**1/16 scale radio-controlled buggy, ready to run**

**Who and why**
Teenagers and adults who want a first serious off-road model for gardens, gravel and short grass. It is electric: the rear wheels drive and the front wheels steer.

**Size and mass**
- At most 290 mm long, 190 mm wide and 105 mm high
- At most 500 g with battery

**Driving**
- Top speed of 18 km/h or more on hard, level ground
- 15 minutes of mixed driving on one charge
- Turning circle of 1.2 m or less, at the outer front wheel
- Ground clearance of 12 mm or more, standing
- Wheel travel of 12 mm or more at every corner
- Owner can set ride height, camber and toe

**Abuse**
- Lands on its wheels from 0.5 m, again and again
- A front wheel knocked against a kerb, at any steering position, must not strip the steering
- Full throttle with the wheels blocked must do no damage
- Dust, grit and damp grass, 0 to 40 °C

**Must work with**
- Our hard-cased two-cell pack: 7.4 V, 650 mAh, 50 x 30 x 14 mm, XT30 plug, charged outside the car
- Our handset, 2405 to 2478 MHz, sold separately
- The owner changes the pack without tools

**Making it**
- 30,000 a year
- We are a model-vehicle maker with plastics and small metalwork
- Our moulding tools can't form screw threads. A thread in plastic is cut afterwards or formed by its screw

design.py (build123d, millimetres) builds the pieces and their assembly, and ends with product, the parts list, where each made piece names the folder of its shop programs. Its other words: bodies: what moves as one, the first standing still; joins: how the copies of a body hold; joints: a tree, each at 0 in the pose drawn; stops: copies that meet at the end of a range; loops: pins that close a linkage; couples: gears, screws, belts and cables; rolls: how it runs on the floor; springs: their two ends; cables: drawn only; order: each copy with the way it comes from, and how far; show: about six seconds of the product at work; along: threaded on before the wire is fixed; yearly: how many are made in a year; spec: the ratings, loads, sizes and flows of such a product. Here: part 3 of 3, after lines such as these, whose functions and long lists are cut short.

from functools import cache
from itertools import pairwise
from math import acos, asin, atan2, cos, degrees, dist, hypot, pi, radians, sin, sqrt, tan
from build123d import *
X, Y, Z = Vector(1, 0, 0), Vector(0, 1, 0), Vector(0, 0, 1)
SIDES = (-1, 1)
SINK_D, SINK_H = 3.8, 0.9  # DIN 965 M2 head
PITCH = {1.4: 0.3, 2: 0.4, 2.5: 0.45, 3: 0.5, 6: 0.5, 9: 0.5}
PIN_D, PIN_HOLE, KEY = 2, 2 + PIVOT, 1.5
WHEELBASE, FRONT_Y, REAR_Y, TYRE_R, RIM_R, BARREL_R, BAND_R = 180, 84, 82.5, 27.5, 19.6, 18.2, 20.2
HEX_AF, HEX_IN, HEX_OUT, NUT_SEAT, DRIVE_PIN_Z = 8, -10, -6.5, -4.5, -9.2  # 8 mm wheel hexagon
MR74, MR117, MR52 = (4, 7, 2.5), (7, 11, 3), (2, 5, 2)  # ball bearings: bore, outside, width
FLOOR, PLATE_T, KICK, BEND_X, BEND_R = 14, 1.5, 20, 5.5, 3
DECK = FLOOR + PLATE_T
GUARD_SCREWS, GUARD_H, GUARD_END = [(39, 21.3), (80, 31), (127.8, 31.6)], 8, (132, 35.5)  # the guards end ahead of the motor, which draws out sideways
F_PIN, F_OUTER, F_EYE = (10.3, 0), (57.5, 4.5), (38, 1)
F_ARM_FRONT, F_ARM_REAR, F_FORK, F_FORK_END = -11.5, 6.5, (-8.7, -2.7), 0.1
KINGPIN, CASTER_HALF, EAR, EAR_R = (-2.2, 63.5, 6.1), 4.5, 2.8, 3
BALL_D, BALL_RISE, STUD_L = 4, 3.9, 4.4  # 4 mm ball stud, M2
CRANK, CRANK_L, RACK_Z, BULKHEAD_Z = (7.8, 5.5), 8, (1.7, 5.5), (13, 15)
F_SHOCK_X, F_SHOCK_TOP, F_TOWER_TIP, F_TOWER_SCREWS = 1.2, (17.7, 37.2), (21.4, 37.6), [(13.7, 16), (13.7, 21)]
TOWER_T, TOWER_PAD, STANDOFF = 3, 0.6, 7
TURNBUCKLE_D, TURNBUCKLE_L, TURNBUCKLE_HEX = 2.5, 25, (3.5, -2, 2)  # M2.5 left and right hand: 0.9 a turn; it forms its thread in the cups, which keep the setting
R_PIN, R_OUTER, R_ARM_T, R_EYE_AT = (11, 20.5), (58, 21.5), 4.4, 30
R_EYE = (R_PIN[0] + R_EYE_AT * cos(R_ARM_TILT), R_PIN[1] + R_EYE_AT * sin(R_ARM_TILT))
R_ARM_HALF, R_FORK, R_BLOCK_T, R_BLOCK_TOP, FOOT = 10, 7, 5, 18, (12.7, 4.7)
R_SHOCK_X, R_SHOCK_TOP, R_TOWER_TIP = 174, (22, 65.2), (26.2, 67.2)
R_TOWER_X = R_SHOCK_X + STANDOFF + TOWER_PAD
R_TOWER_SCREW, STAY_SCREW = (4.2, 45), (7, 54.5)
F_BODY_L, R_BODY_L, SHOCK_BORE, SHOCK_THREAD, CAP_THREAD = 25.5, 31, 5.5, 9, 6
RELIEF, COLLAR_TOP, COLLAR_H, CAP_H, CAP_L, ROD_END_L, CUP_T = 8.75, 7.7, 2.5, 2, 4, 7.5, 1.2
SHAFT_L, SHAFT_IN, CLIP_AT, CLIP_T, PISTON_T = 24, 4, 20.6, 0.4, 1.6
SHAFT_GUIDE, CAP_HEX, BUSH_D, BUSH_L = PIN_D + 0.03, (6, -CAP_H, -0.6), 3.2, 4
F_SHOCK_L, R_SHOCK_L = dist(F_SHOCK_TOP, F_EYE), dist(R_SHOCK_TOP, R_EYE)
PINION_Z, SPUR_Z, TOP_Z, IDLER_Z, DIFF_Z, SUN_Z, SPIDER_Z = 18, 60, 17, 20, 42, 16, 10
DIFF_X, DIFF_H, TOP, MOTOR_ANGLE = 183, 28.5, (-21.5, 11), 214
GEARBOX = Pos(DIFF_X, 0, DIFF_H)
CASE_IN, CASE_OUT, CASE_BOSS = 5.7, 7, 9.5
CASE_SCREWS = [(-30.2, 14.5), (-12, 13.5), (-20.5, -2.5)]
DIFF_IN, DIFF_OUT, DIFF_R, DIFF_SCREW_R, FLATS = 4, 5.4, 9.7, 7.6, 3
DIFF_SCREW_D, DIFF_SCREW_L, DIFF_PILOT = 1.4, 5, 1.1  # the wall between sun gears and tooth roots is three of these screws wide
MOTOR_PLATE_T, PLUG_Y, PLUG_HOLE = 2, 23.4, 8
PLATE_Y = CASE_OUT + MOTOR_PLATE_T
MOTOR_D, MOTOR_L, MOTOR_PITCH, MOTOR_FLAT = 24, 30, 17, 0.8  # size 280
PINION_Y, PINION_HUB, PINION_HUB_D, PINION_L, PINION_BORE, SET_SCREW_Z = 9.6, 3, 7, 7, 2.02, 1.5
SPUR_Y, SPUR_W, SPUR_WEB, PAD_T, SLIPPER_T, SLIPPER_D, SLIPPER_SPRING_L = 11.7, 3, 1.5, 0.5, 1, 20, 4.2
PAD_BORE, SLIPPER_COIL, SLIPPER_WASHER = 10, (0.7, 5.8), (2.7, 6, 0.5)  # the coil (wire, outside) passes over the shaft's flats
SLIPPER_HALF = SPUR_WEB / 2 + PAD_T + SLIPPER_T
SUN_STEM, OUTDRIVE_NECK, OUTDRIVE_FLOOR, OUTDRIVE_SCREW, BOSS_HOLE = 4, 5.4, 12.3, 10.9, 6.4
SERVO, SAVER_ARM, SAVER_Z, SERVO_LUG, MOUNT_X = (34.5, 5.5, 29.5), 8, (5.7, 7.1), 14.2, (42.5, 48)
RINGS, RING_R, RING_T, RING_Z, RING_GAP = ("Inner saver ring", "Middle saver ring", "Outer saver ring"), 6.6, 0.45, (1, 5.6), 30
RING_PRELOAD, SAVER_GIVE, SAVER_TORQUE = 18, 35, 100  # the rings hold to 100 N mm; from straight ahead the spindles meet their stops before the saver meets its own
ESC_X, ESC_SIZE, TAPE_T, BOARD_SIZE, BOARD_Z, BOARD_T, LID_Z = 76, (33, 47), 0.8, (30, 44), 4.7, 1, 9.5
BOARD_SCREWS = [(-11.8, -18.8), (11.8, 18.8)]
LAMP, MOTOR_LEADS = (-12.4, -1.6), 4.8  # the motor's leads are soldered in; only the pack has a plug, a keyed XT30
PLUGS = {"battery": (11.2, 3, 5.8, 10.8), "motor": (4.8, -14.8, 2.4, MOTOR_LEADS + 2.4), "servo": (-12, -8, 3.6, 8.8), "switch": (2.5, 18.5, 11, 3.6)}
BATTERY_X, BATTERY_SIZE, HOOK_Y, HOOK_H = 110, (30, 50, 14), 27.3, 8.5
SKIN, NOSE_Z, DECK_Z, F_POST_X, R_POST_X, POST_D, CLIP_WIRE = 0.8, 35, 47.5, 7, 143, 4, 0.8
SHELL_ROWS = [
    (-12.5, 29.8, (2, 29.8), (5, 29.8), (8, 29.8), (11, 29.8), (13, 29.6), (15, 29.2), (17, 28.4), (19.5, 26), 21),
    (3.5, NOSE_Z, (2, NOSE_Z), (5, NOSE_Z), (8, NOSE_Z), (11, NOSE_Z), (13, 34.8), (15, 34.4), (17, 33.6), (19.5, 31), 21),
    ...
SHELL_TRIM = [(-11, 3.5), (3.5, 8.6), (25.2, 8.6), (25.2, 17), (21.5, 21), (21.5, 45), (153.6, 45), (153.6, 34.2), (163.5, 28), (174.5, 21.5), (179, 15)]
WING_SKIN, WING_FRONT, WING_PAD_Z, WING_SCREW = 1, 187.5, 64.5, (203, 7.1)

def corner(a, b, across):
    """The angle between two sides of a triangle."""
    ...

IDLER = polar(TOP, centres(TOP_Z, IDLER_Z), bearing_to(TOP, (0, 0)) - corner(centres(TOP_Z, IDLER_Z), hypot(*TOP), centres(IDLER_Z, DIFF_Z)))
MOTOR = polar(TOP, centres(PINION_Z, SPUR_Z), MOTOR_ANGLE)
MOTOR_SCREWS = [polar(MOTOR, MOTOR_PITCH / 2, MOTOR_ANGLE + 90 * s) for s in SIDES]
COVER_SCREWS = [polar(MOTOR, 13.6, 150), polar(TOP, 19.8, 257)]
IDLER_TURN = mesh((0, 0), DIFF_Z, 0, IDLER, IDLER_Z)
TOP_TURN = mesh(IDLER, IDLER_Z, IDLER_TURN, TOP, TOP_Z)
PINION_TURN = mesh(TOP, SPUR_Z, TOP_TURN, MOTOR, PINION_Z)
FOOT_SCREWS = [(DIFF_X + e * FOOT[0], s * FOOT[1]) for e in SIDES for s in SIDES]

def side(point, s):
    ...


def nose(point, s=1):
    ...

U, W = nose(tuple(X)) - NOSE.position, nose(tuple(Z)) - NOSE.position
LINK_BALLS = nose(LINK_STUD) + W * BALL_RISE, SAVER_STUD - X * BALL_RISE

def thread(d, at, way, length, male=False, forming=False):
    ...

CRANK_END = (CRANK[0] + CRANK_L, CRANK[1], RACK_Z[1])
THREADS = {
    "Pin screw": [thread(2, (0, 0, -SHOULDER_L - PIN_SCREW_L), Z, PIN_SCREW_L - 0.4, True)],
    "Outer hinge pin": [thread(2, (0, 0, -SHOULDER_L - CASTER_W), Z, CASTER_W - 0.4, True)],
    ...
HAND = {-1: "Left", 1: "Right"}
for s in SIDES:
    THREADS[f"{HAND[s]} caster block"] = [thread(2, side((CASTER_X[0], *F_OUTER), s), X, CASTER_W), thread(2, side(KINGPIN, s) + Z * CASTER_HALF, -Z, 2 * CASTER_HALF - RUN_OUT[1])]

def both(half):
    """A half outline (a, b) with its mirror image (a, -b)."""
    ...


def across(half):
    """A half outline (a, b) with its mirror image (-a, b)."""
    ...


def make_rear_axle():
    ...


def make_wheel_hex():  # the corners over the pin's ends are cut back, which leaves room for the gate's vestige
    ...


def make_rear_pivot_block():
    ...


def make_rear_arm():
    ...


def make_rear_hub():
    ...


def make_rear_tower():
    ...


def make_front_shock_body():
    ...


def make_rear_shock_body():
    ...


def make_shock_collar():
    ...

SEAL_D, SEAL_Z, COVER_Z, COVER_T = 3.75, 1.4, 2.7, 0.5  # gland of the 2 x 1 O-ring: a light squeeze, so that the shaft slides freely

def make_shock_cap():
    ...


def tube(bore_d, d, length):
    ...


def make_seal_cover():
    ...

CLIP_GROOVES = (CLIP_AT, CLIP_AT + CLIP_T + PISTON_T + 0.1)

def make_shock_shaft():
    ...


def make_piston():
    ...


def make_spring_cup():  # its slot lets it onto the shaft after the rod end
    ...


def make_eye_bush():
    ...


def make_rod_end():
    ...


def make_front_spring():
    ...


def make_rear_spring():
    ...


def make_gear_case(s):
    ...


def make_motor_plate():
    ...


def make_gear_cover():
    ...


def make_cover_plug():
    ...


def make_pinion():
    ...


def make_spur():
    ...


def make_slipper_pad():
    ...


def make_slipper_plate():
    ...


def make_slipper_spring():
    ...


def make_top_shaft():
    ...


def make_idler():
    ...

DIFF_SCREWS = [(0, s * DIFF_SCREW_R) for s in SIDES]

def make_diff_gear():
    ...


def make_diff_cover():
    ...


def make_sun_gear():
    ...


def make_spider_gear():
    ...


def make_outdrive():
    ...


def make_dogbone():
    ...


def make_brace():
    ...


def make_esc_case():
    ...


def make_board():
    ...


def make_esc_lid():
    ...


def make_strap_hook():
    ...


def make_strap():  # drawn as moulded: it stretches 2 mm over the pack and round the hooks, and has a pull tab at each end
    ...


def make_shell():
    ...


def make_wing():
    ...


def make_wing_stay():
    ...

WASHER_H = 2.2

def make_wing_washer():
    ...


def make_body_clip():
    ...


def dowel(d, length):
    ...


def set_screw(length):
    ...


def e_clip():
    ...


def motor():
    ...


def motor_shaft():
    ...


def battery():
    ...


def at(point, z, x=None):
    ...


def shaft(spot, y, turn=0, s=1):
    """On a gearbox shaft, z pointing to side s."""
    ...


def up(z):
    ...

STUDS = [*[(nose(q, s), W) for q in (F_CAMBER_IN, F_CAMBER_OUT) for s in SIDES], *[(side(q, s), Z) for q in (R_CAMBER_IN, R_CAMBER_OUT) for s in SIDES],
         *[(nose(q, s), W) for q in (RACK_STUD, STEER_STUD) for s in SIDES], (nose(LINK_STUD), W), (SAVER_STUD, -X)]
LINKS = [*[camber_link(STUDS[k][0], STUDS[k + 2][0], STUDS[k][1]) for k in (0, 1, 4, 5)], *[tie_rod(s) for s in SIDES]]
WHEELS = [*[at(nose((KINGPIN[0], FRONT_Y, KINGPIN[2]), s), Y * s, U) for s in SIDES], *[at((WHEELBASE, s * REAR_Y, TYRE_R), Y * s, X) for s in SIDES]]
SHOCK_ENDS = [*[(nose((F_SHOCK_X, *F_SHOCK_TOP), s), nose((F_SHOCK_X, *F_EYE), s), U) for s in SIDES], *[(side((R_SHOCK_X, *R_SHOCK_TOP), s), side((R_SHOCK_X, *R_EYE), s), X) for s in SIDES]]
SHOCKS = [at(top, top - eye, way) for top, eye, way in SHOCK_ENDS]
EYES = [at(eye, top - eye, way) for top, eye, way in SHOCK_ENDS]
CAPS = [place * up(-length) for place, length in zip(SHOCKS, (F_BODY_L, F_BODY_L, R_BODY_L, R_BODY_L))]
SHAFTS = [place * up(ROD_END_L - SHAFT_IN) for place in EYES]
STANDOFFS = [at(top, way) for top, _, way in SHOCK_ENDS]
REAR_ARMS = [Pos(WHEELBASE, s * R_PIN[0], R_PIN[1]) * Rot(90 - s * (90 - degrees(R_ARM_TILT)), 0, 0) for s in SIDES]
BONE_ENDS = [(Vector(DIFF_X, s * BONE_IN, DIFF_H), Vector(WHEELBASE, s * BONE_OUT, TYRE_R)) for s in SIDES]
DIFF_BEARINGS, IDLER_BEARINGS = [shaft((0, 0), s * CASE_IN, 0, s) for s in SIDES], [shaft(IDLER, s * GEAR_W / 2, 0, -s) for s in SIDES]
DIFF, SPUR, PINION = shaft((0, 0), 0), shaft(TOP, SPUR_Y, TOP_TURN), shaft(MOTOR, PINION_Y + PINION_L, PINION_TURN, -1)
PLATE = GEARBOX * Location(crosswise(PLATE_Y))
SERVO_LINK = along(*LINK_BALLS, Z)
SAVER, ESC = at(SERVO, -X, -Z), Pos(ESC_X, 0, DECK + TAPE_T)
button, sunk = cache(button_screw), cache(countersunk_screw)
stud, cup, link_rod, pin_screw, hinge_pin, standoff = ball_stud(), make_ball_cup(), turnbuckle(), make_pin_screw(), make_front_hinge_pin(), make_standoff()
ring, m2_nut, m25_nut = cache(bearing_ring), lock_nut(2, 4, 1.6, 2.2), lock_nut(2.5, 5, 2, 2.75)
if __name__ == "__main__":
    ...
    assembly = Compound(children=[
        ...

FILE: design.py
        *[place * make_front_shock_body() for place in SHOCKS[:2]],  # Front shock body
        *[place * make_rear_shock_body() for place in SHOCKS[2:]],  # Rear shock body
        *[place * up(-COLLAR_TOP - COLLAR_H) * make_shock_collar() for place in SHOCKS],  # Shock collar
        *[place * make_shock_cap() for place in CAPS],  # Shock cap
        *[place * up(0.55) * Torus(2.9, 0.4) for place in CAPS],  # Cap seal

        *[place * up((SEAL_Z + COVER_Z) / 2) * Torus(1.5, 0.5) for place in CAPS],  # Shaft seal
        *[place * make_seal_cover() for place in CAPS],  # Seal cover
        *[place * make_shock_shaft() for place in SHAFTS],  # Shock shaft
        *[place * up(CLIP_AT + CLIP_T + 0.05) * make_piston() for place in SHAFTS],  # Piston
        *[place * up(z) * e_clip() for z in CLIP_GROOVES for place in SHAFTS],  # Piston clip
        *[place * make_rod_end() for place in EYES],  # Rod end
        *[place * at(X * -BUSH_L / 2, X) * make_eye_bush() for place in EYES],  # Eye bush
        *[place * up(ROD_END_L) * make_spring_cup() for place in EYES],  # Spring cup
        *[place * up(ROD_END_L + CUP_T) * make_front_spring() for place in EYES[:2]],  # Front spring
        *[place * up(ROD_END_L + CUP_T) * make_rear_spring() for place in EYES[2:]],  # Rear spring
        *[place * standoff for place in STANDOFFS],  # Standoff
        *[place * up(STANDOFF + TOWER_PAD + TOWER_T) * m25_nut for place in STANDOFFS],  # Tower nut
        *[place * up(-1.7) * Rot(180, 0, 0) * m2_nut for place in STANDOFFS],  # Shock nut
        *[at(eye + way * 4.5 * e, way * e) * button(12) for (_, eye, way), e in zip(SHOCK_ENDS, (1, 1, -1, -1))],  # Shock screw
        *[Pos(DIFF_X, 0, DECK) * Rot(0, 0, turn) * make_rear_pivot_block() for turn in (180, 0)],  # Rear pivot block
        *[at((x, y, FLOOR), -Z) * sunk(8) for x, y in FOOT_SCREWS],  # Gearbox screw
        *[at(side((DIFF_X - 13, *R_PIN), s), X) * dowel(PIN_D, 26) for s in SIDES],  # Rear hinge pin
        *[place * make_rear_arm() for place in REAR_ARMS],  # Rear arm
        *[at(side((WHEELBASE, *R_OUTER), s), Z, X * s) * make_rear_hub() for s in SIDES],  # Rear hub
        *[place * make_rear_axle() for place in WHEELS[2:]],  # Rear axle
        *[place * at((-4, 0, DRIVE_PIN_Z), X) * dowel(1.5, 8) for place in WHEELS[2:]],  # Drive pin
        *[place * make_wheel_hex() for place in WHEELS[2:]],  # Wheel hex
        *[at(a, b - a, Z.cross(b - a)) * make_dogbone() for a, b in BONE_ENDS],  # Dogbone
        GEARBOX * make_gear_case(-1),  # Left gear case-1
        GEARBOX * make_gear_case(1),  # Right gear case-1
        *[shaft(spot, PLATE_Y) * sunk(16) for spot in CASE_SCREWS],  # Case screw
        *[place * ring(MR117, True) for place in DIFF_BEARINGS],  # Diff bearing outer ring
        *[place * ring(MR117, False) for place in DIFF_BEARINGS],  # Diff bearing inner ring
        DIFF * make_diff_gear(),  # Diff gear-1
        DIFF * make_diff_cover(),  # Diff cover-1
        *[DIFF * at((*spot, -DIFF_OUT), -Z) * sunk(DIFF_SCREW_L, DIFF_SCREW_D, 0.9) for spot in DIFF_SCREWS],  # Diff screw
        DIFF * at((-7, 0, 0), X) * dowel(1.5, 14),  # Spider pin-1
        *[DIFF * at((0, 0, 0), X * s, Z) * Rot(0, 0, 180 / SPIDER_Z) * make_spider_gear() for s in SIDES],  # Spider gear
        *[shaft((0, 0), 0, 0, s) * make_sun_gear() for s in SIDES],  # Sun gear
        *[shaft((0, 0), 0, 0, s) * make_outdrive() for s in SIDES],  # Outdrive
        *[shaft((0, 0), 0, 0, s) * at((0, FLATS / 2 + 2, OUTDRIVE_SCREW), Y) * set_screw(2) for s in SIDES],  # Outdrive screw
        shaft(IDLER, 0, IDLER_TURN) * make_idler(),  # Idler-1
        *[place * ring(MR52, True) for place in IDLER_BEARINGS],  # Idler bearing outer ring
        *[place * ring(MR52, False) for place in IDLER_BEARINGS],  # Idler bearing inner ring
        shaft(IDLER, -6) * dowel(PIN_D, 12),  # Idler pin-1
        shaft(TOP, 0, TOP_TURN) * make_top_shaft(),  # Top shaft-1
        SPUR * make_spur(),  # Spur-1
        *[SPUR * at(Z * s * SPUR_WEB / 2, Z * s) * make_slipper_pad() for s in SIDES],  # Slipper pad
        *[SPUR * at(Z * s * SLIPPER_HALF, Z * -s, X) * make_slipper_plate() for s in SIDES],  # Slipper plate
        SPUR * up(SLIPPER_HALF) * make_slipper_spring(),  # Slipper spring-1

        SPUR * up(SLIPPER_HALF + SLIPPER_SPRING_L) * tube(*SLIPPER_WASHER),  # Slipper washer-1
        SPUR * up(SLIPPER_HALF + SLIPPER_SPRING_L + SLIPPER_WASHER[2]) * m25_nut,  # Slipper nut-1
        PLATE * make_motor_plate(),  # Motor plate-1
        shaft(MOTOR, CASE_OUT, MOTOR_ANGLE) * motor(),  # Motor-1
        shaft(MOTOR, CASE_OUT, PINION_TURN) * motor_shaft(),  # Motor shaft-1
        *[shaft(spot, PLATE_Y) * button(5) for spot in MOTOR_SCREWS],  # Motor screw
        PINION * make_pinion(),  # Pinion-1
        PINION * at((MOTOR_FLAT + 3, 0, SET_SCREW_Z), X) * set_screw(3),  # Set screw-1
        PLATE * make_gear_cover(),  # Gear cover-1
        shaft(TOP, PLUG_Y) * make_cover_plug(),  # Cover plug-1
        *[shaft(spot, PLATE_Y + 2) * button(4) for spot in COVER_SCREWS],  # Cover screw
        make_brace(),  # Brace-1
        Pos(R_TOWER_X, 0) * make_rear_tower(),  # Rear tower-1
        make_wing_stay(),  # Wing stay-1
        *[at((R_TOWER_X + TOWER_T + 2, *spot), X) * button(10) for spot in across([R_TOWER_SCREW])],  # Rear tower screw
        *[at((R_TOWER_X, *spot), -X) * button(8) for spot in across([STAY_SCREW])],  # Stay screw
        make_wing(),  # Wing-1
        Pos(WING_SCREW[0], 0, WING_PAD_Z) * make_wing_washer(),  # Wing washer-1
        *[Pos(*spot, WING_PAD_Z + WASHER_H) * sunk(8) for spot in both([WING_SCREW])],  # Wing screw
        Pos(ESC_X, 0, DECK + TAPE_T / 2) * Box(28, 40, TAPE_T),  # Tape-1
        ESC * make_esc_case(),  # Controller case-1
        ESC * up(BOARD_Z) * make_board(),  # Controller board-1
        ESC * up(LID_Z) * make_esc_lid(),  # Controller lid-1
        *[ESC * Pos(*spot, LID_Z + 1.2) * sunk(10) for spot in BOARD_SCREWS],  # Lid screw
        Pos(BATTERY_X, 0, DECK) * battery(),  # Battery-1
        *[at((BATTERY_X, s * HOOK_Y, DECK), Z, X * s) * make_strap_hook() for s in SIDES],  # Strap hook
        Pos(BATTERY_X, 0, DECK) * make_strap(),  # Strap-1
        make_shell(),  # Shell-1
        *[Pos(x, 0, z + CLIP_WIRE / 2 + 0.1) * make_body_clip() for x, z in ((F_POST_X, NOSE_Z), (R_POST_X, DECK_Z))],  # Body clip
    ])


# ---- The product
def c(name, *numbers):
    """Copies of a piece, by number."""
    return [f"{name}-{n}" for n in numbers or (1,)]


def put(copies, way, travel=25, **more):
    return {"put": copies, "from": tuple(way), "travel": travel, **more}


def one_by_one(copies, way, travel=25):
    return [put([copy], way, travel) for copy in copies]


def group(name, *steps):
    return {"group": name, "steps": list(steps)}


def first(copies):
    return {"put": copies}


def joint(name, kind, on, point, axis, **more):
    return {"name": name, "type": kind, "on": on, "moves": name, "at": tuple(point), "axis": tuple(axis), **more}


def loop(a, b, point, axis, **more):
    return {"between": [a, b], "at": tuple(point), "axis": tuple(axis), **more}


def made(material, finish, *names, **more):
    return {n: {"folder": n.lower().replace(" ", "_"), "material": material, "finish": finish, **({"threads": THREADS[n]} if n in THREADS else {}), **more} for n in names}


def forming(head, length, *names, d=2):
    """Screws that form their own thread in plastic."""
    tip = {"male": True, "d": d, "pitch": -PITCH[d], "from": (0, 0, -SINK_H * d / 2 * (head == "countersunk")), "to": (0, 0, -length)}
    return {n: {"bought": f"thread-forming {head} socket screw M{d}x{length}", "material": "steel", "finish": "blackened steel", "threads": [tip]} for n in names}


def bought(what, material, finish, *names, **more):
    return {n: {"bought": what, "material": material, "finish": finish, **more} for n in names}


def strokes(span, length):
    """How far a shock can close and open from the ride height."""
    return span - length - CAP_H - ROD_END_L - CUP_T, length - CAP_L - COVER_T - (span - (ROD_END_L - SHAFT_IN + CLIP_AT))


def arm_range(pin, top, eye, length):
    span = dist(top, eye)
    bump, droop = strokes(span, length)
    return [round(corner(dist(pin, top), dist(pin, eye), span) - corner(dist(pin, top), dist(pin, eye), to), 2) for to in (span + droop, span - bump)]


PIECES = {
    **made("PA6-GF30", "grey plastic", "Left side guard", "Right side guard", "Front pivot block", "Bulkhead", "Front tower", "Rear tower", "Left caster block", "Right caster block", "Spindle",
           "Rear hub", "Rear pivot block", "Left gear case", "Right gear case", "Brace", "Servo mount", "Drag link", "Bellcrank", "Wheel hex", "Saver hub", "Saver arm", "Saver cap"),
    **made("PA6", "grey plastic", "Bumper", "Left front arm", "Right front arm", "Rear arm", "Ball cup", "Left steering cup", "Right steering cup", "Servo link", "Rod end", "Spring cup",
           "Wing stay", "Wing washer", "Strap hook", "Gear cover", "Idler", "Spur", "Diff cover"),
    **made("PA6", "#e6e6e6 plastic", "Front wheel", "Rear wheel"),
    **made("acetal (POM)", "dark grey plastic", "Front shock body", "Rear shock body", "Shock collar"),
    **made("acetal (POM)", "#e6e6e6 plastic", "Shock cap", "Seal cover", "Piston", "Diff gear", "Bellcrank post"),
    **made("ABS", "black plastic", "Controller case", "Controller lid"),
    **made("PC", "#d9d9d9 plastic", "Shell", flexible=True),  # its tongue is sprung under the front tower and over the post
    **made("PC", "#d9d9d9 plastic", "Wing"),
    **made("rubber NR", "#4a4a4a rubber", "Front tyre", "Rear tyre"),
    **made("TPE", "black rubber", "Strap", "Cover plug"),
    **made("cork", "cork", "Slipper pad"),
    **made("aluminium 5052-H32", "aluminium", "Chassis", "Motor plate"),
    **made("stainless steel 430", "steel", "Slipper plate"),
    **made("bolt steel 23MnB4", "zinc steel", "Pin screw", "Front hinge pin", "Outer hinge pin", "Standoff", "Front axle", "Rear axle"),
    **made("alloy steel 42CrMo4", "blackened steel", "Sun gear", "Spider gear", "Outdrive", "Dogbone"),
    **made("alloy steel 42CrMo4", "blackened steel", "Top shaft"),
    **made("stainless steel 303", "steel", "Shock shaft"),
    **made("brass C360", "brass", "Pinion"),
    **made("brass C260", "brass", "Eye bush"),
    **made("stainless steel 304", "steel", "Front spring", "Rear spring", "Slipper spring"),
    **made("stainless spring steel 301", "steel", "Body clip", *RINGS, flexible=True),
    **made("FR4", "green plastic", "Controller board"),
    **forming("countersunk", 6, "Chassis screw"), **forming("countersunk", DIFF_SCREW_L, "Diff screw", d=DIFF_SCREW_D), **forming("countersunk", 8, "Post screw", "Gearbox screw", "Wing screw"),
    **forming("countersunk", 10, "Lid screw"), **forming("countersunk", 16, "Case screw", "Nose screw"),
    **forming("button", 6, "Servo screw"), **forming("button", 7, "Front tower screw"),
    **forming("button", 8, "Strut screw", "Stay screw"), **forming("button", 10, "Rear tower screw"), **forming("button", 12, "Shock screw"),
    **bought("button socket screw M2x8 with locking patch", "steel", "blackened steel", "Saver screw", threads=[thread(2, (0, 0, 0), -Z, 8, True)]),
    **bought("button socket screw M2x4 with locking patch", "steel", "blackened steel", "Cover screw", threads=[thread(2, (0, 0, 0), -Z, 4, True)]),
    **bought("button socket screw M2x5 with locking patch", "steel", "blackened steel", "Motor screw", threads=[thread(2, (0, 0, 0), -Z, 5, True)]),
    **bought("model ball stud, 4 mm ball, M2x4.4", "steel", "zinc steel", "Ball stud", threads=[thread(2, (0, 0, 0), -Z, STUD_L, True, True)]),
    **bought("model turnbuckle rod M2.5x25, left and right hand", "steel", "zinc steel", "Turnbuckle",
             threads=[thread(TURNBUCKLE_D, Z * z, Z * s, TURNBUCKLE_L / 2 - abs(z), True, True) for s, z in zip(SIDES, TURNBUCKLE_HEX[1:])]),
    **{name: {"bought": size} for name, size in {
        "Axle screw": "ISO7380 M2.5x4", "Set screw": "ISO4026 M2x3", "Outdrive screw": "ISO4026 M2x2",  # these three go in with thread locker
        "Wheel nut": "ISO10511 M3", "Slipper nut": "ISO10511 M2.5", "Tower nut": "ISO10511 M2.5", "Shock nut": "ISO10511 M2", "Slipper washer": "ISO7089 M2.5",
        "Rear hinge pin": "ISO2338 2x26", "Idler pin": "ISO2338 2x12", "Spider pin": "ISO2338 1.5x14", "Drive pin": "ISO2338 1.5x8", "Piston clip": "DIN6799 1.5", "Hinge clip": "DIN6799 1.5",
        "Cap seal": "ORING 5x0.8"}.items()},
    "Shaft seal": {"bought": "ORING 2x1", "material": "silicone"},  # 50 Shore A: a harder ring holds the shaft against its spring
    **bought("stainless ball bearing MR74 4x7x2.5", "stainless steel 440C", "steel", "Bearing outer ring", "Bearing inner ring"),
    **bought("stainless ball bearing MR117 7x11x3", "stainless steel 440C", "steel", "Diff bearing outer ring", "Diff bearing inner ring"),
    **bought("stainless ball bearing MR52 2x5x2", "stainless steel 440C", "steel", "Idler bearing outer ring", "Idler bearing inner ring"),
    **bought("brushed motor size 280, 47 turns, 7.4 V 12 W", "steel", "steel", "Motor", grams=42, threads=[thread(2, (0, s * MOTOR_PITCH / 2, 0), -Z, 3.5) for s in SIDES]),
    **bought("brushed motor size 280, 47 turns, 7.4 V 12 W", "steel", "steel", "Motor shaft"),
    **bought("micro servo with geared actuator, 5 V 0.3 Nm", "ABS", "black plastic", "Servo", grams=13),
    **bought("micro servo with geared actuator, 5 V 0.3 Nm", "brass", "brass", "Servo shaft", threads=[thread(2, (0, 0, 3.2), -Z, 5)]),
    **bought("hard-cased LiPo battery pack 7.4 V 650 mAh 20C with protection and thermistor", "ABS", "black plastic", "Battery", grams=42),
    **bought("double-sided foam tape 28 x 40 x 0.8", "foam", "dark grey plastic", "Tape")}

BODIES = {
    "frame": ["Chassis-1"],
    "motor": ["Motor shaft-1", "Pinion-1", "Set screw-1"],
    # the spur slips between its plates at 0.05 N m
    "top shaft": ["Top shaft-1", "Spur-1", *c("Slipper pad", 1, 2), *c("Slipper plate", 1, 2), "Slipper spring-1", "Slipper washer-1", "Slipper nut-1", *c("Bearing inner ring", 9, 10)],
    "idler": ["Idler-1", *c("Idler bearing outer ring", 1, 2)],
    "diff": ["Diff gear-1", "Diff cover-1", *c("Diff screw", 1, 2), "Spider pin-1", *c("Diff bearing inner ring", 1, 2)],
    # in a knock the arm spreads the rings and turns on the hub
    "steer": ["Servo shaft-1", "Saver hub-1", *[f"{ring}-1" for ring in RINGS], "Saver arm-1", "Saver cap-1", "Saver screw-1", "Ball stud-14"],
    "servo link": ["Servo link-1"],
    "drag link": ["Drag link-1", *c("Pin screw", 9, 10), *c("Ball stud", 9, 10, 13)]}
JOINTS = [
    joint("motor", "hinge", "frame", PINION.position, Y), joint("top shaft", "hinge", "frame", SPUR.position, Y),
    joint("idler", "hinge", "frame", shaft(IDLER, 0).position, Y), joint("diff", "hinge", "frame", DIFF.position, Y),
    joint("steer", "hinge", "frame", SERVO, X, range=[-30, 30], holds_by=["Servo-1", "Servo shaft-1"]),  # the servo's end points; the spindles meet their stops 3 servo degrees further
    joint("servo link", "ball", "steer", LINK_BALLS[1], LINK_BALLS[0] - LINK_BALLS[1]),
    joint("drag link", "hinge", "left bellcrank", nose(CRANK_END, -1), W)]
LOOPS = [loop("servo link", "drag link", LINK_BALLS[0], W, type="ball"), loop("right bellcrank", "drag link", nose(CRANK_END), W)]
COUPLES = [
    {"follows": "top shaft", "drive": "motor", "ratio": -PINION_Z / SPUR_Z, "between": ["Spur-1", "Pinion-1"]},
    {"follows": "idler", "drive": "top shaft", "ratio": -TOP_Z / IDLER_Z, "between": ["Idler-1", "Top shaft-1"]},
    {"follows": "diff", "drive": "idler", "ratio": -IDLER_Z / DIFF_Z, "between": ["Diff gear-1", "Idler-1"]}]
JOINS = [["Tape-1", "Chassis-1", "glue"], ["Tape-1", "Controller case-1", "glue"], ["Cover plug-1", "Gear cover-1", "press"],
         ["Slipper pad-1", "Spur-1", "glue"], ["Slipper pad-2", "Spur-1", "glue"],
         ["Body clip-1", "Bulkhead-1", "snap"], ["Body clip-2", "Brace-1", "snap"],
         *[[*c("Bearing outer ring", n), seat, "press"] for n, seat in enumerate((c("Spindle", 1, 2) + c("Rear hub", 1, 2)) * 2 + ["Left gear case-1", "Right gear case-1"], 1)]]
CUPS_ON_STUDS = [*zip(c("Ball cup", 1, 2, 7, 8, 3, 4, 9, 10, 5, 6) + c("Left steering cup") + c("Right steering cup") + c("Servo link", 1, 1), c("Ball stud", *range(1, 15)))]
JOINS += [[cup, stud, "snap"] for cup, stud in CUPS_ON_STUDS]
SPRINGS = [{"copy": "Slipper spring-1", **{end: ["top shaft", tuple((SPUR * up(SLIPPER_HALF + z)).position)] for end, z in (("from", 0), ("to", SLIPPER_SPRING_L))}}]
STOPS, SHOCK_STEPS = [], []
F_RANGE, R_RANGE = arm_range(F_PIN, F_SHOCK_TOP, F_EYE, F_BODY_L), arm_range(R_PIN, R_SHOCK_TOP, R_EYE, R_BODY_L)

for k, s in enumerate(SIDES, 1):
    h, H = HAND[s].lower(), HAND[s]
    ball = lambda n: STUDS[n - 1][0] + STUDS[n - 1][1] * BALL_RISE
    BODIES |= {
        f"{h} front arm": c(f"{H} front arm") + c("Front hinge pin", k) + c("Hinge clip", k) + c("Shock screw", k) + c("Eye bush", k),
        f"{h} caster": c(f"{H} caster block") + c("Outer hinge pin", k) + c("Pin screw", k, k + 2) + c("Ball stud", k + 2),
        f"{h} spindle": c("Spindle", k) + c("Bearing outer ring", k, k + 4) + c("Ball stud", k + 10),
        f"{h} front wheel": [f"{n}-{k}" for n in ("Front axle", "Axle screw", "Front wheel", "Front tyre", "Wheel nut")] + c("Bearing inner ring", k, k + 4),
        f"{h} front link": c("Ball cup", k, k + 6) + c("Turnbuckle", k),
        f"{h} rear link": c("Ball cup", k + 2, k + 8) + c("Turnbuckle", k + 2),
        f"{h} tie rod": c("Ball cup", k + 4) + c(f"{H} steering cup") + c("Turnbuckle", k + 4),
        f"{h} bellcrank": c("Bellcrank", k),
        f"{h} rear arm": c("Rear arm", k) + c("Shock screw", k + 2) + c("Eye bush", k + 2),
        f"{h} hub": c("Rear hub", k) + c("Pin screw", k + 4, k + 6) + c("Ball stud", k + 6) + c("Bearing outer ring", k + 2, k + 6),
        f"{h} rear wheel": [f"{n}-{k}" for n in ("Rear axle", "Drive pin", "Wheel hex", "Rear wheel", "Rear tyre")] + c("Wheel nut", k + 2) + c("Bearing inner ring", k + 2, k + 6),
        f"{h} dogbone": c("Dogbone", k),
        f"{h} outdrive": c("Outdrive", k) + c("Outdrive screw", k) + c("Sun gear", k),
        f"spider {k}": c("Spider gear", k)}
    JOINTS += [
        joint(f"{h} front arm", "hinge", "frame", nose((0, *F_PIN), s), U * s, range=F_RANGE, lifted=True, holds_by="load"),
        joint(f"{h} front link", "ball", "frame", ball(k), ball(k + 2) - ball(k)),
        joint(f"{h} caster", "ball", f"{h} front link", ball(k + 2), W),
        joint(f"{h} bellcrank", "hinge", "frame", nose((*CRANK, RACK_Z[1]), s), W),
        joint(f"{h} tie rod", "ball", "drag link", ball(k + 8), ball(k + 10) - ball(k + 8)),
        joint(f"{h} spindle", "ball", f"{h} tie rod", ball(k + 10), W),
        joint(f"{h} front wheel", "hinge", f"{h} spindle", WHEELS[k - 1].position, Y),
        joint(f"{h} rear arm", "hinge", "frame", side((WHEELBASE, *R_PIN), s), X * s, range=R_RANGE, lifted=True, holds_by="load"),
        joint(f"{h} rear link", "ball", "frame", ball(k + 4), ball(k + 6) - ball(k + 4)),
        joint(f"{h} hub", "ball", f"{h} rear link", ball(k + 6), Z),
        joint(f"{h} rear wheel", "hinge", f"{h} hub", WHEELS[k + 1].position, Y),
        joint(f"{h} outdrive", "hinge", "diff", DIFF.position, Y),
        joint(f"spider {k}", "hinge", "diff", DIFF.position, X * s),
        joint(f"{h} dogbone", "ball", f"{h} outdrive", BONE_ENDS[k - 1][0], BONE_ENDS[k - 1][1] - BONE_ENDS[k - 1][0])]  # its pins drive, and slide, in slots at both ends
    LOOPS += [*[loop(f"{h} front arm", f"{h} caster", nose((x, *F_OUTER), s), U) for x in F_FORK],
              *[loop(f"{h} caster", f"{h} spindle", nose(KINGPIN, s) + W * e * CASTER_HALF, W) for e in SIDES],
              *[loop(f"{h} rear arm", f"{h} hub", side((WHEELBASE + e * R_FORK, *R_OUTER), s), X) for e in SIDES],
              loop(f"{h} rear wheel", f"{h} dogbone", BONE_ENDS[k - 1][1], X, type="slot", along=(0, 1, 0))]
    COUPLES += [{"follows": f"spider {k}", "drive": "left outdrive", "ratio": SUN_Z / SPIDER_Z, "between": [f"Spider gear-{k}", "Sun gear-1"]},
                {"follows": f"{h} rear wheel", "drive": "diff", "ratio": 1, "between": [f"Rear axle-{k}", f"Dogbone-{k}"]}]  # the straight run, in which the outdrives turn with the diff gear; in a bend each wheel turns with its own
    JOINS += [[f"Front tyre-{k}", f"Front wheel-{k}", "glue"], [f"Rear tyre-{k}", f"Rear wheel-{k}", "glue"], [f"Hinge clip-{k}", f"Front hinge pin-{k}", "snap"],
              [f"Diff bearing outer ring-{k}", f"{H} gear case-1", "press"], [f"Idler bearing outer ring-{k}", "Idler-1", "press"]]
    for i, end, span, length, swing in ((k, "front", F_SHOCK_L, F_BODY_L, F_RANGE), (k + 2, "rear", R_SHOCK_L, R_BODY_L, R_RANGE)):
        top, eye, way = SHOCK_ENDS[i - 1]
        axis, body, rod_, arm, (bump, droop) = (top - eye).normalized(), f"{h} {end} shock", f"{h} {end} shock rod", f"{h} {end} arm", strokes(span, length)
        barrel, coil = f"{end.title()} shock body-{k}", f"{end.title()} spring-{k}"
        BODIES[body] = [barrel, coil, *[f"{n}-{i}" for n in ("Shock collar", "Shock cap", "Cap seal", "Shaft seal", "Seal cover")]]
        BODIES[rod_] = [f"{n}-{i}" for n in ("Shock shaft", "Piston", "Rod end", "Spring cup")] + c("Piston clip", i, i + 4)
        JOINTS += [joint(body, "hinge", "frame", top, way), joint(rod_, "slide", body, eye, axis, range=[-droop, bump])]
        LOOPS += [loop(rod_, arm, eye, way)]
        JOINS += [[f"Seal cover-{i}", f"Shock cap-{i}", "snap"], *[[clip, f"Shock shaft-{i}", "snap"] for clip in c("Piston clip", i, i + 4)]]
        STOPS += [{"joint": arm, "at": swing[0], "between": [f"Piston clip-{i}", f"Seal cover-{i}"]}, {"joint": arm, "at": swing[1], "between": [f"Spring cup-{i}", f"Shock cap-{i}"]}]
        SPRINGS += [{"copy": coil, "from": [body, tuple(top - axis * (COLLAR_TOP + COLLAR_H))], "to": [rod_, tuple(eye + axis * (ROD_END_L + CUP_T))]}]
        SHOCK_STEPS += [  # the body takes its dose of 22.5 weight oil, OIL_ML, before the cartridge goes in
            group(f"rod {i}", first(c("Shock shaft", i)), put(c("Rod end", i), -axis, 15), put(c("Eye bush", i), way, 8)),
            group(f"cartridge {i}", first(c("Shock cap", i)), put(c("Shaft seal", i), axis, 8), put(c("Seal cover", i), axis, 8), put(c("Cap seal", i), axis, 8), put([f"@rod {i}"], -axis, 30),
                  put(c("Piston clip", i), -way, 8), put(c("Piston", i), axis, 8), put(c("Piston clip", i + 4), -way, 8)),
            group(f"shock {i}", first([barrel]), put(c("Shock collar", i), -axis, 30), put([f"@cartridge {i}"], -axis, 30), put([coil], -axis, 40),
                  {"put": c("Spring cup", i), "path": [tuple(axis * 1), tuple(way * 14)]})]  # the spring is held back meanwhile
COUPLES += [{"follows": "right outdrive", "drive": "spider 1", "ratio": -SPIDER_Z / SUN_Z, "between": ["Sun gear-2", "Spider gear-1"]}]


def bearing(n, way, name="Bearing"):
    return put(c(f"{name} outer ring", n) + c(f"{name} inner ring", n), way, 12)


def link_steps(n, outer):
    way = LINKS[n - 1][0].x_axis.direction
    return group(f"link {n}", first(c("Ball cup", n)), put(c("Turnbuckle", n), way, 15), put(outer, way, 15))


def corner_steps(k, s):
    """Spindle, caster block and hub of one side, with their axles and wheels' groups."""
    out = Y * s
    return [
        group(f"front corner {k}", first(c("Spindle", k)), bearing(k, -out), bearing(k + 4, out), put(c("Front axle", k), out), put(c("Axle screw", k), -out, 10), put(c("Ball stud", k + 10), W, 10)),
        group(f"rear corner {k}", first(c("Rear hub", k)), bearing(k + 2, -out), bearing(k + 6, out), put(c("Rear axle", k), -out, 30), put(c("Drive pin", k), X, 10),
              put(c("Wheel hex", k), out, 15), put(c("Ball stud", k + 6), Z, 10)),
        *[group(f"{end} wheel {k}", first(c(f"{end} wheel", k)), {"put": c(f"{end} tyre", k), "in_place": "opened"}) for end in ("Front", "Rear")]]  # stretched over the rim


def hang_steps(k, s):
    """Arms, corners, dogbone and camber links of one side."""
    out, H = Y * s, HAND[s]
    return [put(c(f"{H} front arm"), out), put(c("Front hinge pin", k), -U), put(c("Hinge clip", k), W, 8), put(c(f"{H} caster block"), out), put(c("Outer hinge pin", k), -U, 14),
            put([f"@front corner {k}"], out), put(c("Pin screw", k), -W, 10), put(c("Pin screw", k + 2), W, 10), put(c("Ball stud", k + 2), W, 10),
            put(c("Dogbone", k), BONE_ENDS[k - 1][1] - BONE_ENDS[k - 1][0], 20), put([f"@rear corner {k}"], out), put(c("Pin screw", k + 4), -X, 10), put(c("Pin screw", k + 6), X, 10)]


def tower_steps(name, shocks, way):
    return [first(c(name)), put(c("Standoff", *shocks), -way, 15), put(c("Tower nut", *shocks), way, 8), *[put([f"@shock {i}"], -way, 15) for i in shocks], put(c("Shock nut", *shocks), -way, 8)]


ORDER = [
    *SHOCK_STEPS, *[step for k, s in enumerate(SIDES, 1) for step in corner_steps(k, s)],
    *[link_steps(n, outer) for n, outer in enumerate([*[c("Ball cup", n) for n in (7, 8, 9, 10)], c("Left steering cup"), c("Right steering cup")], 1)],
    group("spiders", first(c("Spider pin")), put(c("Spider gear", 1), -X, 10), put(c("Spider gear", 2), X, 10)),
    group("differential", first(c("Diff gear")), put(c("Sun gear", 2), -Y), put(["@spiders"], -Y), put(c("Sun gear", 1), -Y), put(c("Diff cover"), -Y), put(c("Diff screw", 1, 2), -Y)),
    group("left case", first(c("Left gear case")), bearing(1, Y, "Diff bearing"), bearing(9, Y)),
    group("idler", first(c("Idler")), bearing(1, -Y, "Idler bearing"), bearing(2, Y, "Idler bearing")),
    group("motor unit", first(c("Motor") + c("Motor shaft")), put(c("Motor plate"), Y), put(c("Motor screw", 1, 2), Y), put(c("Pinion"), Y), put(c("Set screw"), PINION.x_axis.direction, 8)),
    group("gearbox", first(c("Right gear case")), bearing(2, -Y, "Diff bearing"), bearing(10, -Y), put(c("Idler pin"), -Y), put(c("Top shaft"), -Y, 40), put(["@idler"], -Y), put(["@differential"], -Y), put(["@left case"], -Y),
          put(c("Outdrive", 1), -Y), put(c("Outdrive", 2), Y), put(c("Outdrive screw", 1), Z, 6), put(c("Outdrive screw", 2), -Z, 6),
          put(c("Brace"), -X, 40), put(["@motor unit"], Y, 60), put(c("Case screw", 1, 2, 3), Y),
          *one_by_one(["Slipper plate-1", "Slipper pad-1", "Spur-1", "Slipper pad-2", "Slipper plate-2", "Slipper spring-1", "Slipper washer-1", "Slipper nut-1", "Gear cover-1", "Cover plug-1"], Y), put(c("Cover screw", 1, 2), Y)),
    group("rear arms", first(c("Rear pivot block", 1)), put(c("Rear hinge pin", 1, 2), X), put(c("Rear arm", 1, 2), X, 30), put(c("Rear pivot block", 2), X)),
    group("steering", first(c("Drag link")), put(c("Ball stud", 9, 10, 13), W), put(["@link 5"], W), put(["@link 6"], W), put(c("Servo link"), SERVO_LINK.z_axis.direction), put(c("Bellcrank post", 1, 2), W), put(c("Bellcrank", 1, 2), W),
          put(c("Pin screw", 9, 10), W), put(c("Bulkhead"), W), put(c("Post screw", 1, 2), W), put(c("Ball stud", 1, 2), W)),
    group("servo unit", first(c("Servo") + c("Servo shaft")), put(c("Servo mount", 1, 2), X), put(c("Servo screw", 1, 2), -X),
          *one_by_one(["Saver hub-1", *[f"{ring}-1" for ring in RINGS], "Saver arm-1", "Saver cap-1", "Saver screw-1", "Ball stud-14"], -X)),
    group("controller", first(c("Controller case")), put(c("Controller board"), Z), put(c("Controller lid"), Z), put(c("Lid screw", 1, 2), Z)),
    group("front tower", *tower_steps("Front tower", (1, 2), U)),
    group("rear tower", *tower_steps("Rear tower", (3, 4), X), put(c("Ball stud", 5, 6), Z, 8), put(c("Wing stay"), X), put(c("Stay screw", 1, 2), -X, 12)),
    first(c("Chassis")), put(c("Left side guard") + c("Right side guard"), Z), put(c("Chassis screw", 1, 2, 3, 4, 5, 6), -Z),
    put(["@rear arms"], Z), put(["@gearbox"], Z, 40), put(c("Gearbox screw", 1, 2, 3, 4) + c("Chassis screw", 11, 12), -Z), put(c("Front pivot block"), W),
    *[step for k, s in enumerate(SIDES, 1) for step in hang_steps(k, s)],
    put(["@steering"], W), put(c("Bumper"), -W), put(c("Nose screw", 1, 2), -W), put(c("Strut screw", 1, 2), Z),
    put(["@servo unit"], SERVO_LINK.z_axis.direction, 30), put(c("Chassis screw", 7, 8), -Z),
    put(["@front tower"], W, 40), put(c("Front tower screw", 1, 2, 3, 4), -U, 12), put(c("Shock screw", 1, 2), U, 12.5), put(["@link 1"], W, 8), put(["@link 2"], W, 8),
    put(["@rear tower"], Z, 40), put(c("Rear tower screw", 1, 2), X), put(c("Shock screw", 3, 4), -X, 14), put(["@link 3"], Z, 8), put(["@link 4"], Z, 8),
    put(c("Tape"), Z), put(["@controller"], Z), put(c("Strap hook", 1, 2), Z), put(c("Chassis screw", 9, 10), -Z), put(c("Battery"), Z), {"put": c("Strap"), "in_place": "opened"},  # stretched over its hooks
    *[put([f"@{end} wheel {k}"], Y * s, 30) for end in ("Front", "Rear") for k, s in enumerate(SIDES, 1)], put(c("Wheel nut", 1, 3), -Y), put(c("Wheel nut", 2, 4), Y),
    {"put": c("Wing"), "path": [(2.5, 0, 1), (0, 0, 25)]}, put(c("Wing washer"), Z), put(c("Wing screw", 1, 2), Z),
    {"put": c("Shell"), "turn": {"at": (SHELL_TRIM[0][0], 0, SHELL_ROWS[0][1]), "axis": (0, -1, 0), "angle": 13}, "path": [(18, 0, 8), (30, 0, 4), (0, 0, 40)]},
    put(c("Body clip", 1, 2), -X, 12)]


def lead(finish, d, *through):
    return {"d": d, "finish": finish, "through": [["frame", tuple(point), tuple(way)] for point, way in through]}


def plug(name, offset, height):
    return Vector(ESC_X + PLUGS[name][0], PLUGS[name][1] + offset, DECK + TAPE_T + BOARD_Z + BOARD_T + height)


# The leads of servo and pack end in plugs, and the pack has a second lead for its separate charger
CABLES = [lead(finish, 0.9, ((SERVO[0] + 23.5, PLUGS["servo"][1] + k, SERVO[2] + 3), X), (plug("servo", 2.54 * k, 8), -Z)) for k, finish in ((-1, "black rubber"), (0, "red rubber"), (1, "white rubber"))]
for s, finish in zip(SIDES, ("red rubber", "black rubber")):  # the motor's leads pass beside the pack, between its hook and the guard
    tab = (shaft(MOTOR, CASE_OUT, MOTOR_ANGLE) * Pos(-8.2 * s, 0, -MOTOR_L - 1.5)).position
    CABLES += [lead(finish, 1.8, ((BATTERY_X - BATTERY_SIZE[0] / 2, PLUGS["battery"][1] + 2.5 * s, DECK + 11), Z - X * 0.3), (plug("battery", 2.5 * s, 10), -Z)),
               lead(finish, 1.8, (plug("motor", s * MOTOR_LEADS / 2, 0), Z), (plug("motor", s * MOTOR_LEADS / 2, 7), Z + X * 0.3), ((BATTERY_X - 16, s - 29, DECK + GUARD_H + 2), X - Z * 0.4),
                    ((BATTERY_X, s - 32, DECK + 3), X), *[((x, -26.3, DECK + 4 + s), X) for x in (BATTERY_X + 13, GUARD_END[0])], ((tab.X - 4, -28, tab.Z - 1), X + Z * 0.3), (tab, X + Y))]

product = {
    "name": "1/16 scale 2WD RC buggy", "yearly": 30000,
    "pieces": PIECES, "bodies": BODIES, "joins": JOINS, "joints": JOINTS, "loops": LOOPS, "couples": COUPLES, "stops": STOPS, "springs": SPRINGS, "cables": CABLES, "order": ORDER,
    "spec": {"size": [260, 170, 93], "grams": 440, "volts": 7.4, "watts": 15,
             "work": [{"drive": "steer", "by": "motor", "out": "left bellcrank", "travel": 55, "newtons": 60, "rated": SAVER_TORQUE}],  # of the servo's 300 N mm the saver passes this much
             "loads": [{"joint": "top shaft", "newton_metres": 0.1}]},
    "rolls": {"along": [-1, 0, 0], "wheels": [[f"{HAND[s].lower()} {end} wheel", f"{end.title()} tyre-{k}"] for end in ("front", "rear") for k, s in enumerate(SIDES, 1)], "driven_by": "left rear wheel"},  # both rear wheels drive
    "show": [{"move": {"steer": 30}, "seconds": 0.8}, {"move": {"steer": -30}, "seconds": 1}, {"move": {"steer": 0}, "seconds": 0.5},
             {"move": {"left front arm": 10, "right rear arm": 10}, "seconds": 0.6}, {"move": {"left front arm": 0, "right rear arm": 0}, "seconds": 0.6},
             {"move": {"motor": 2400}, "seconds": 2.5, "steady": True}]}
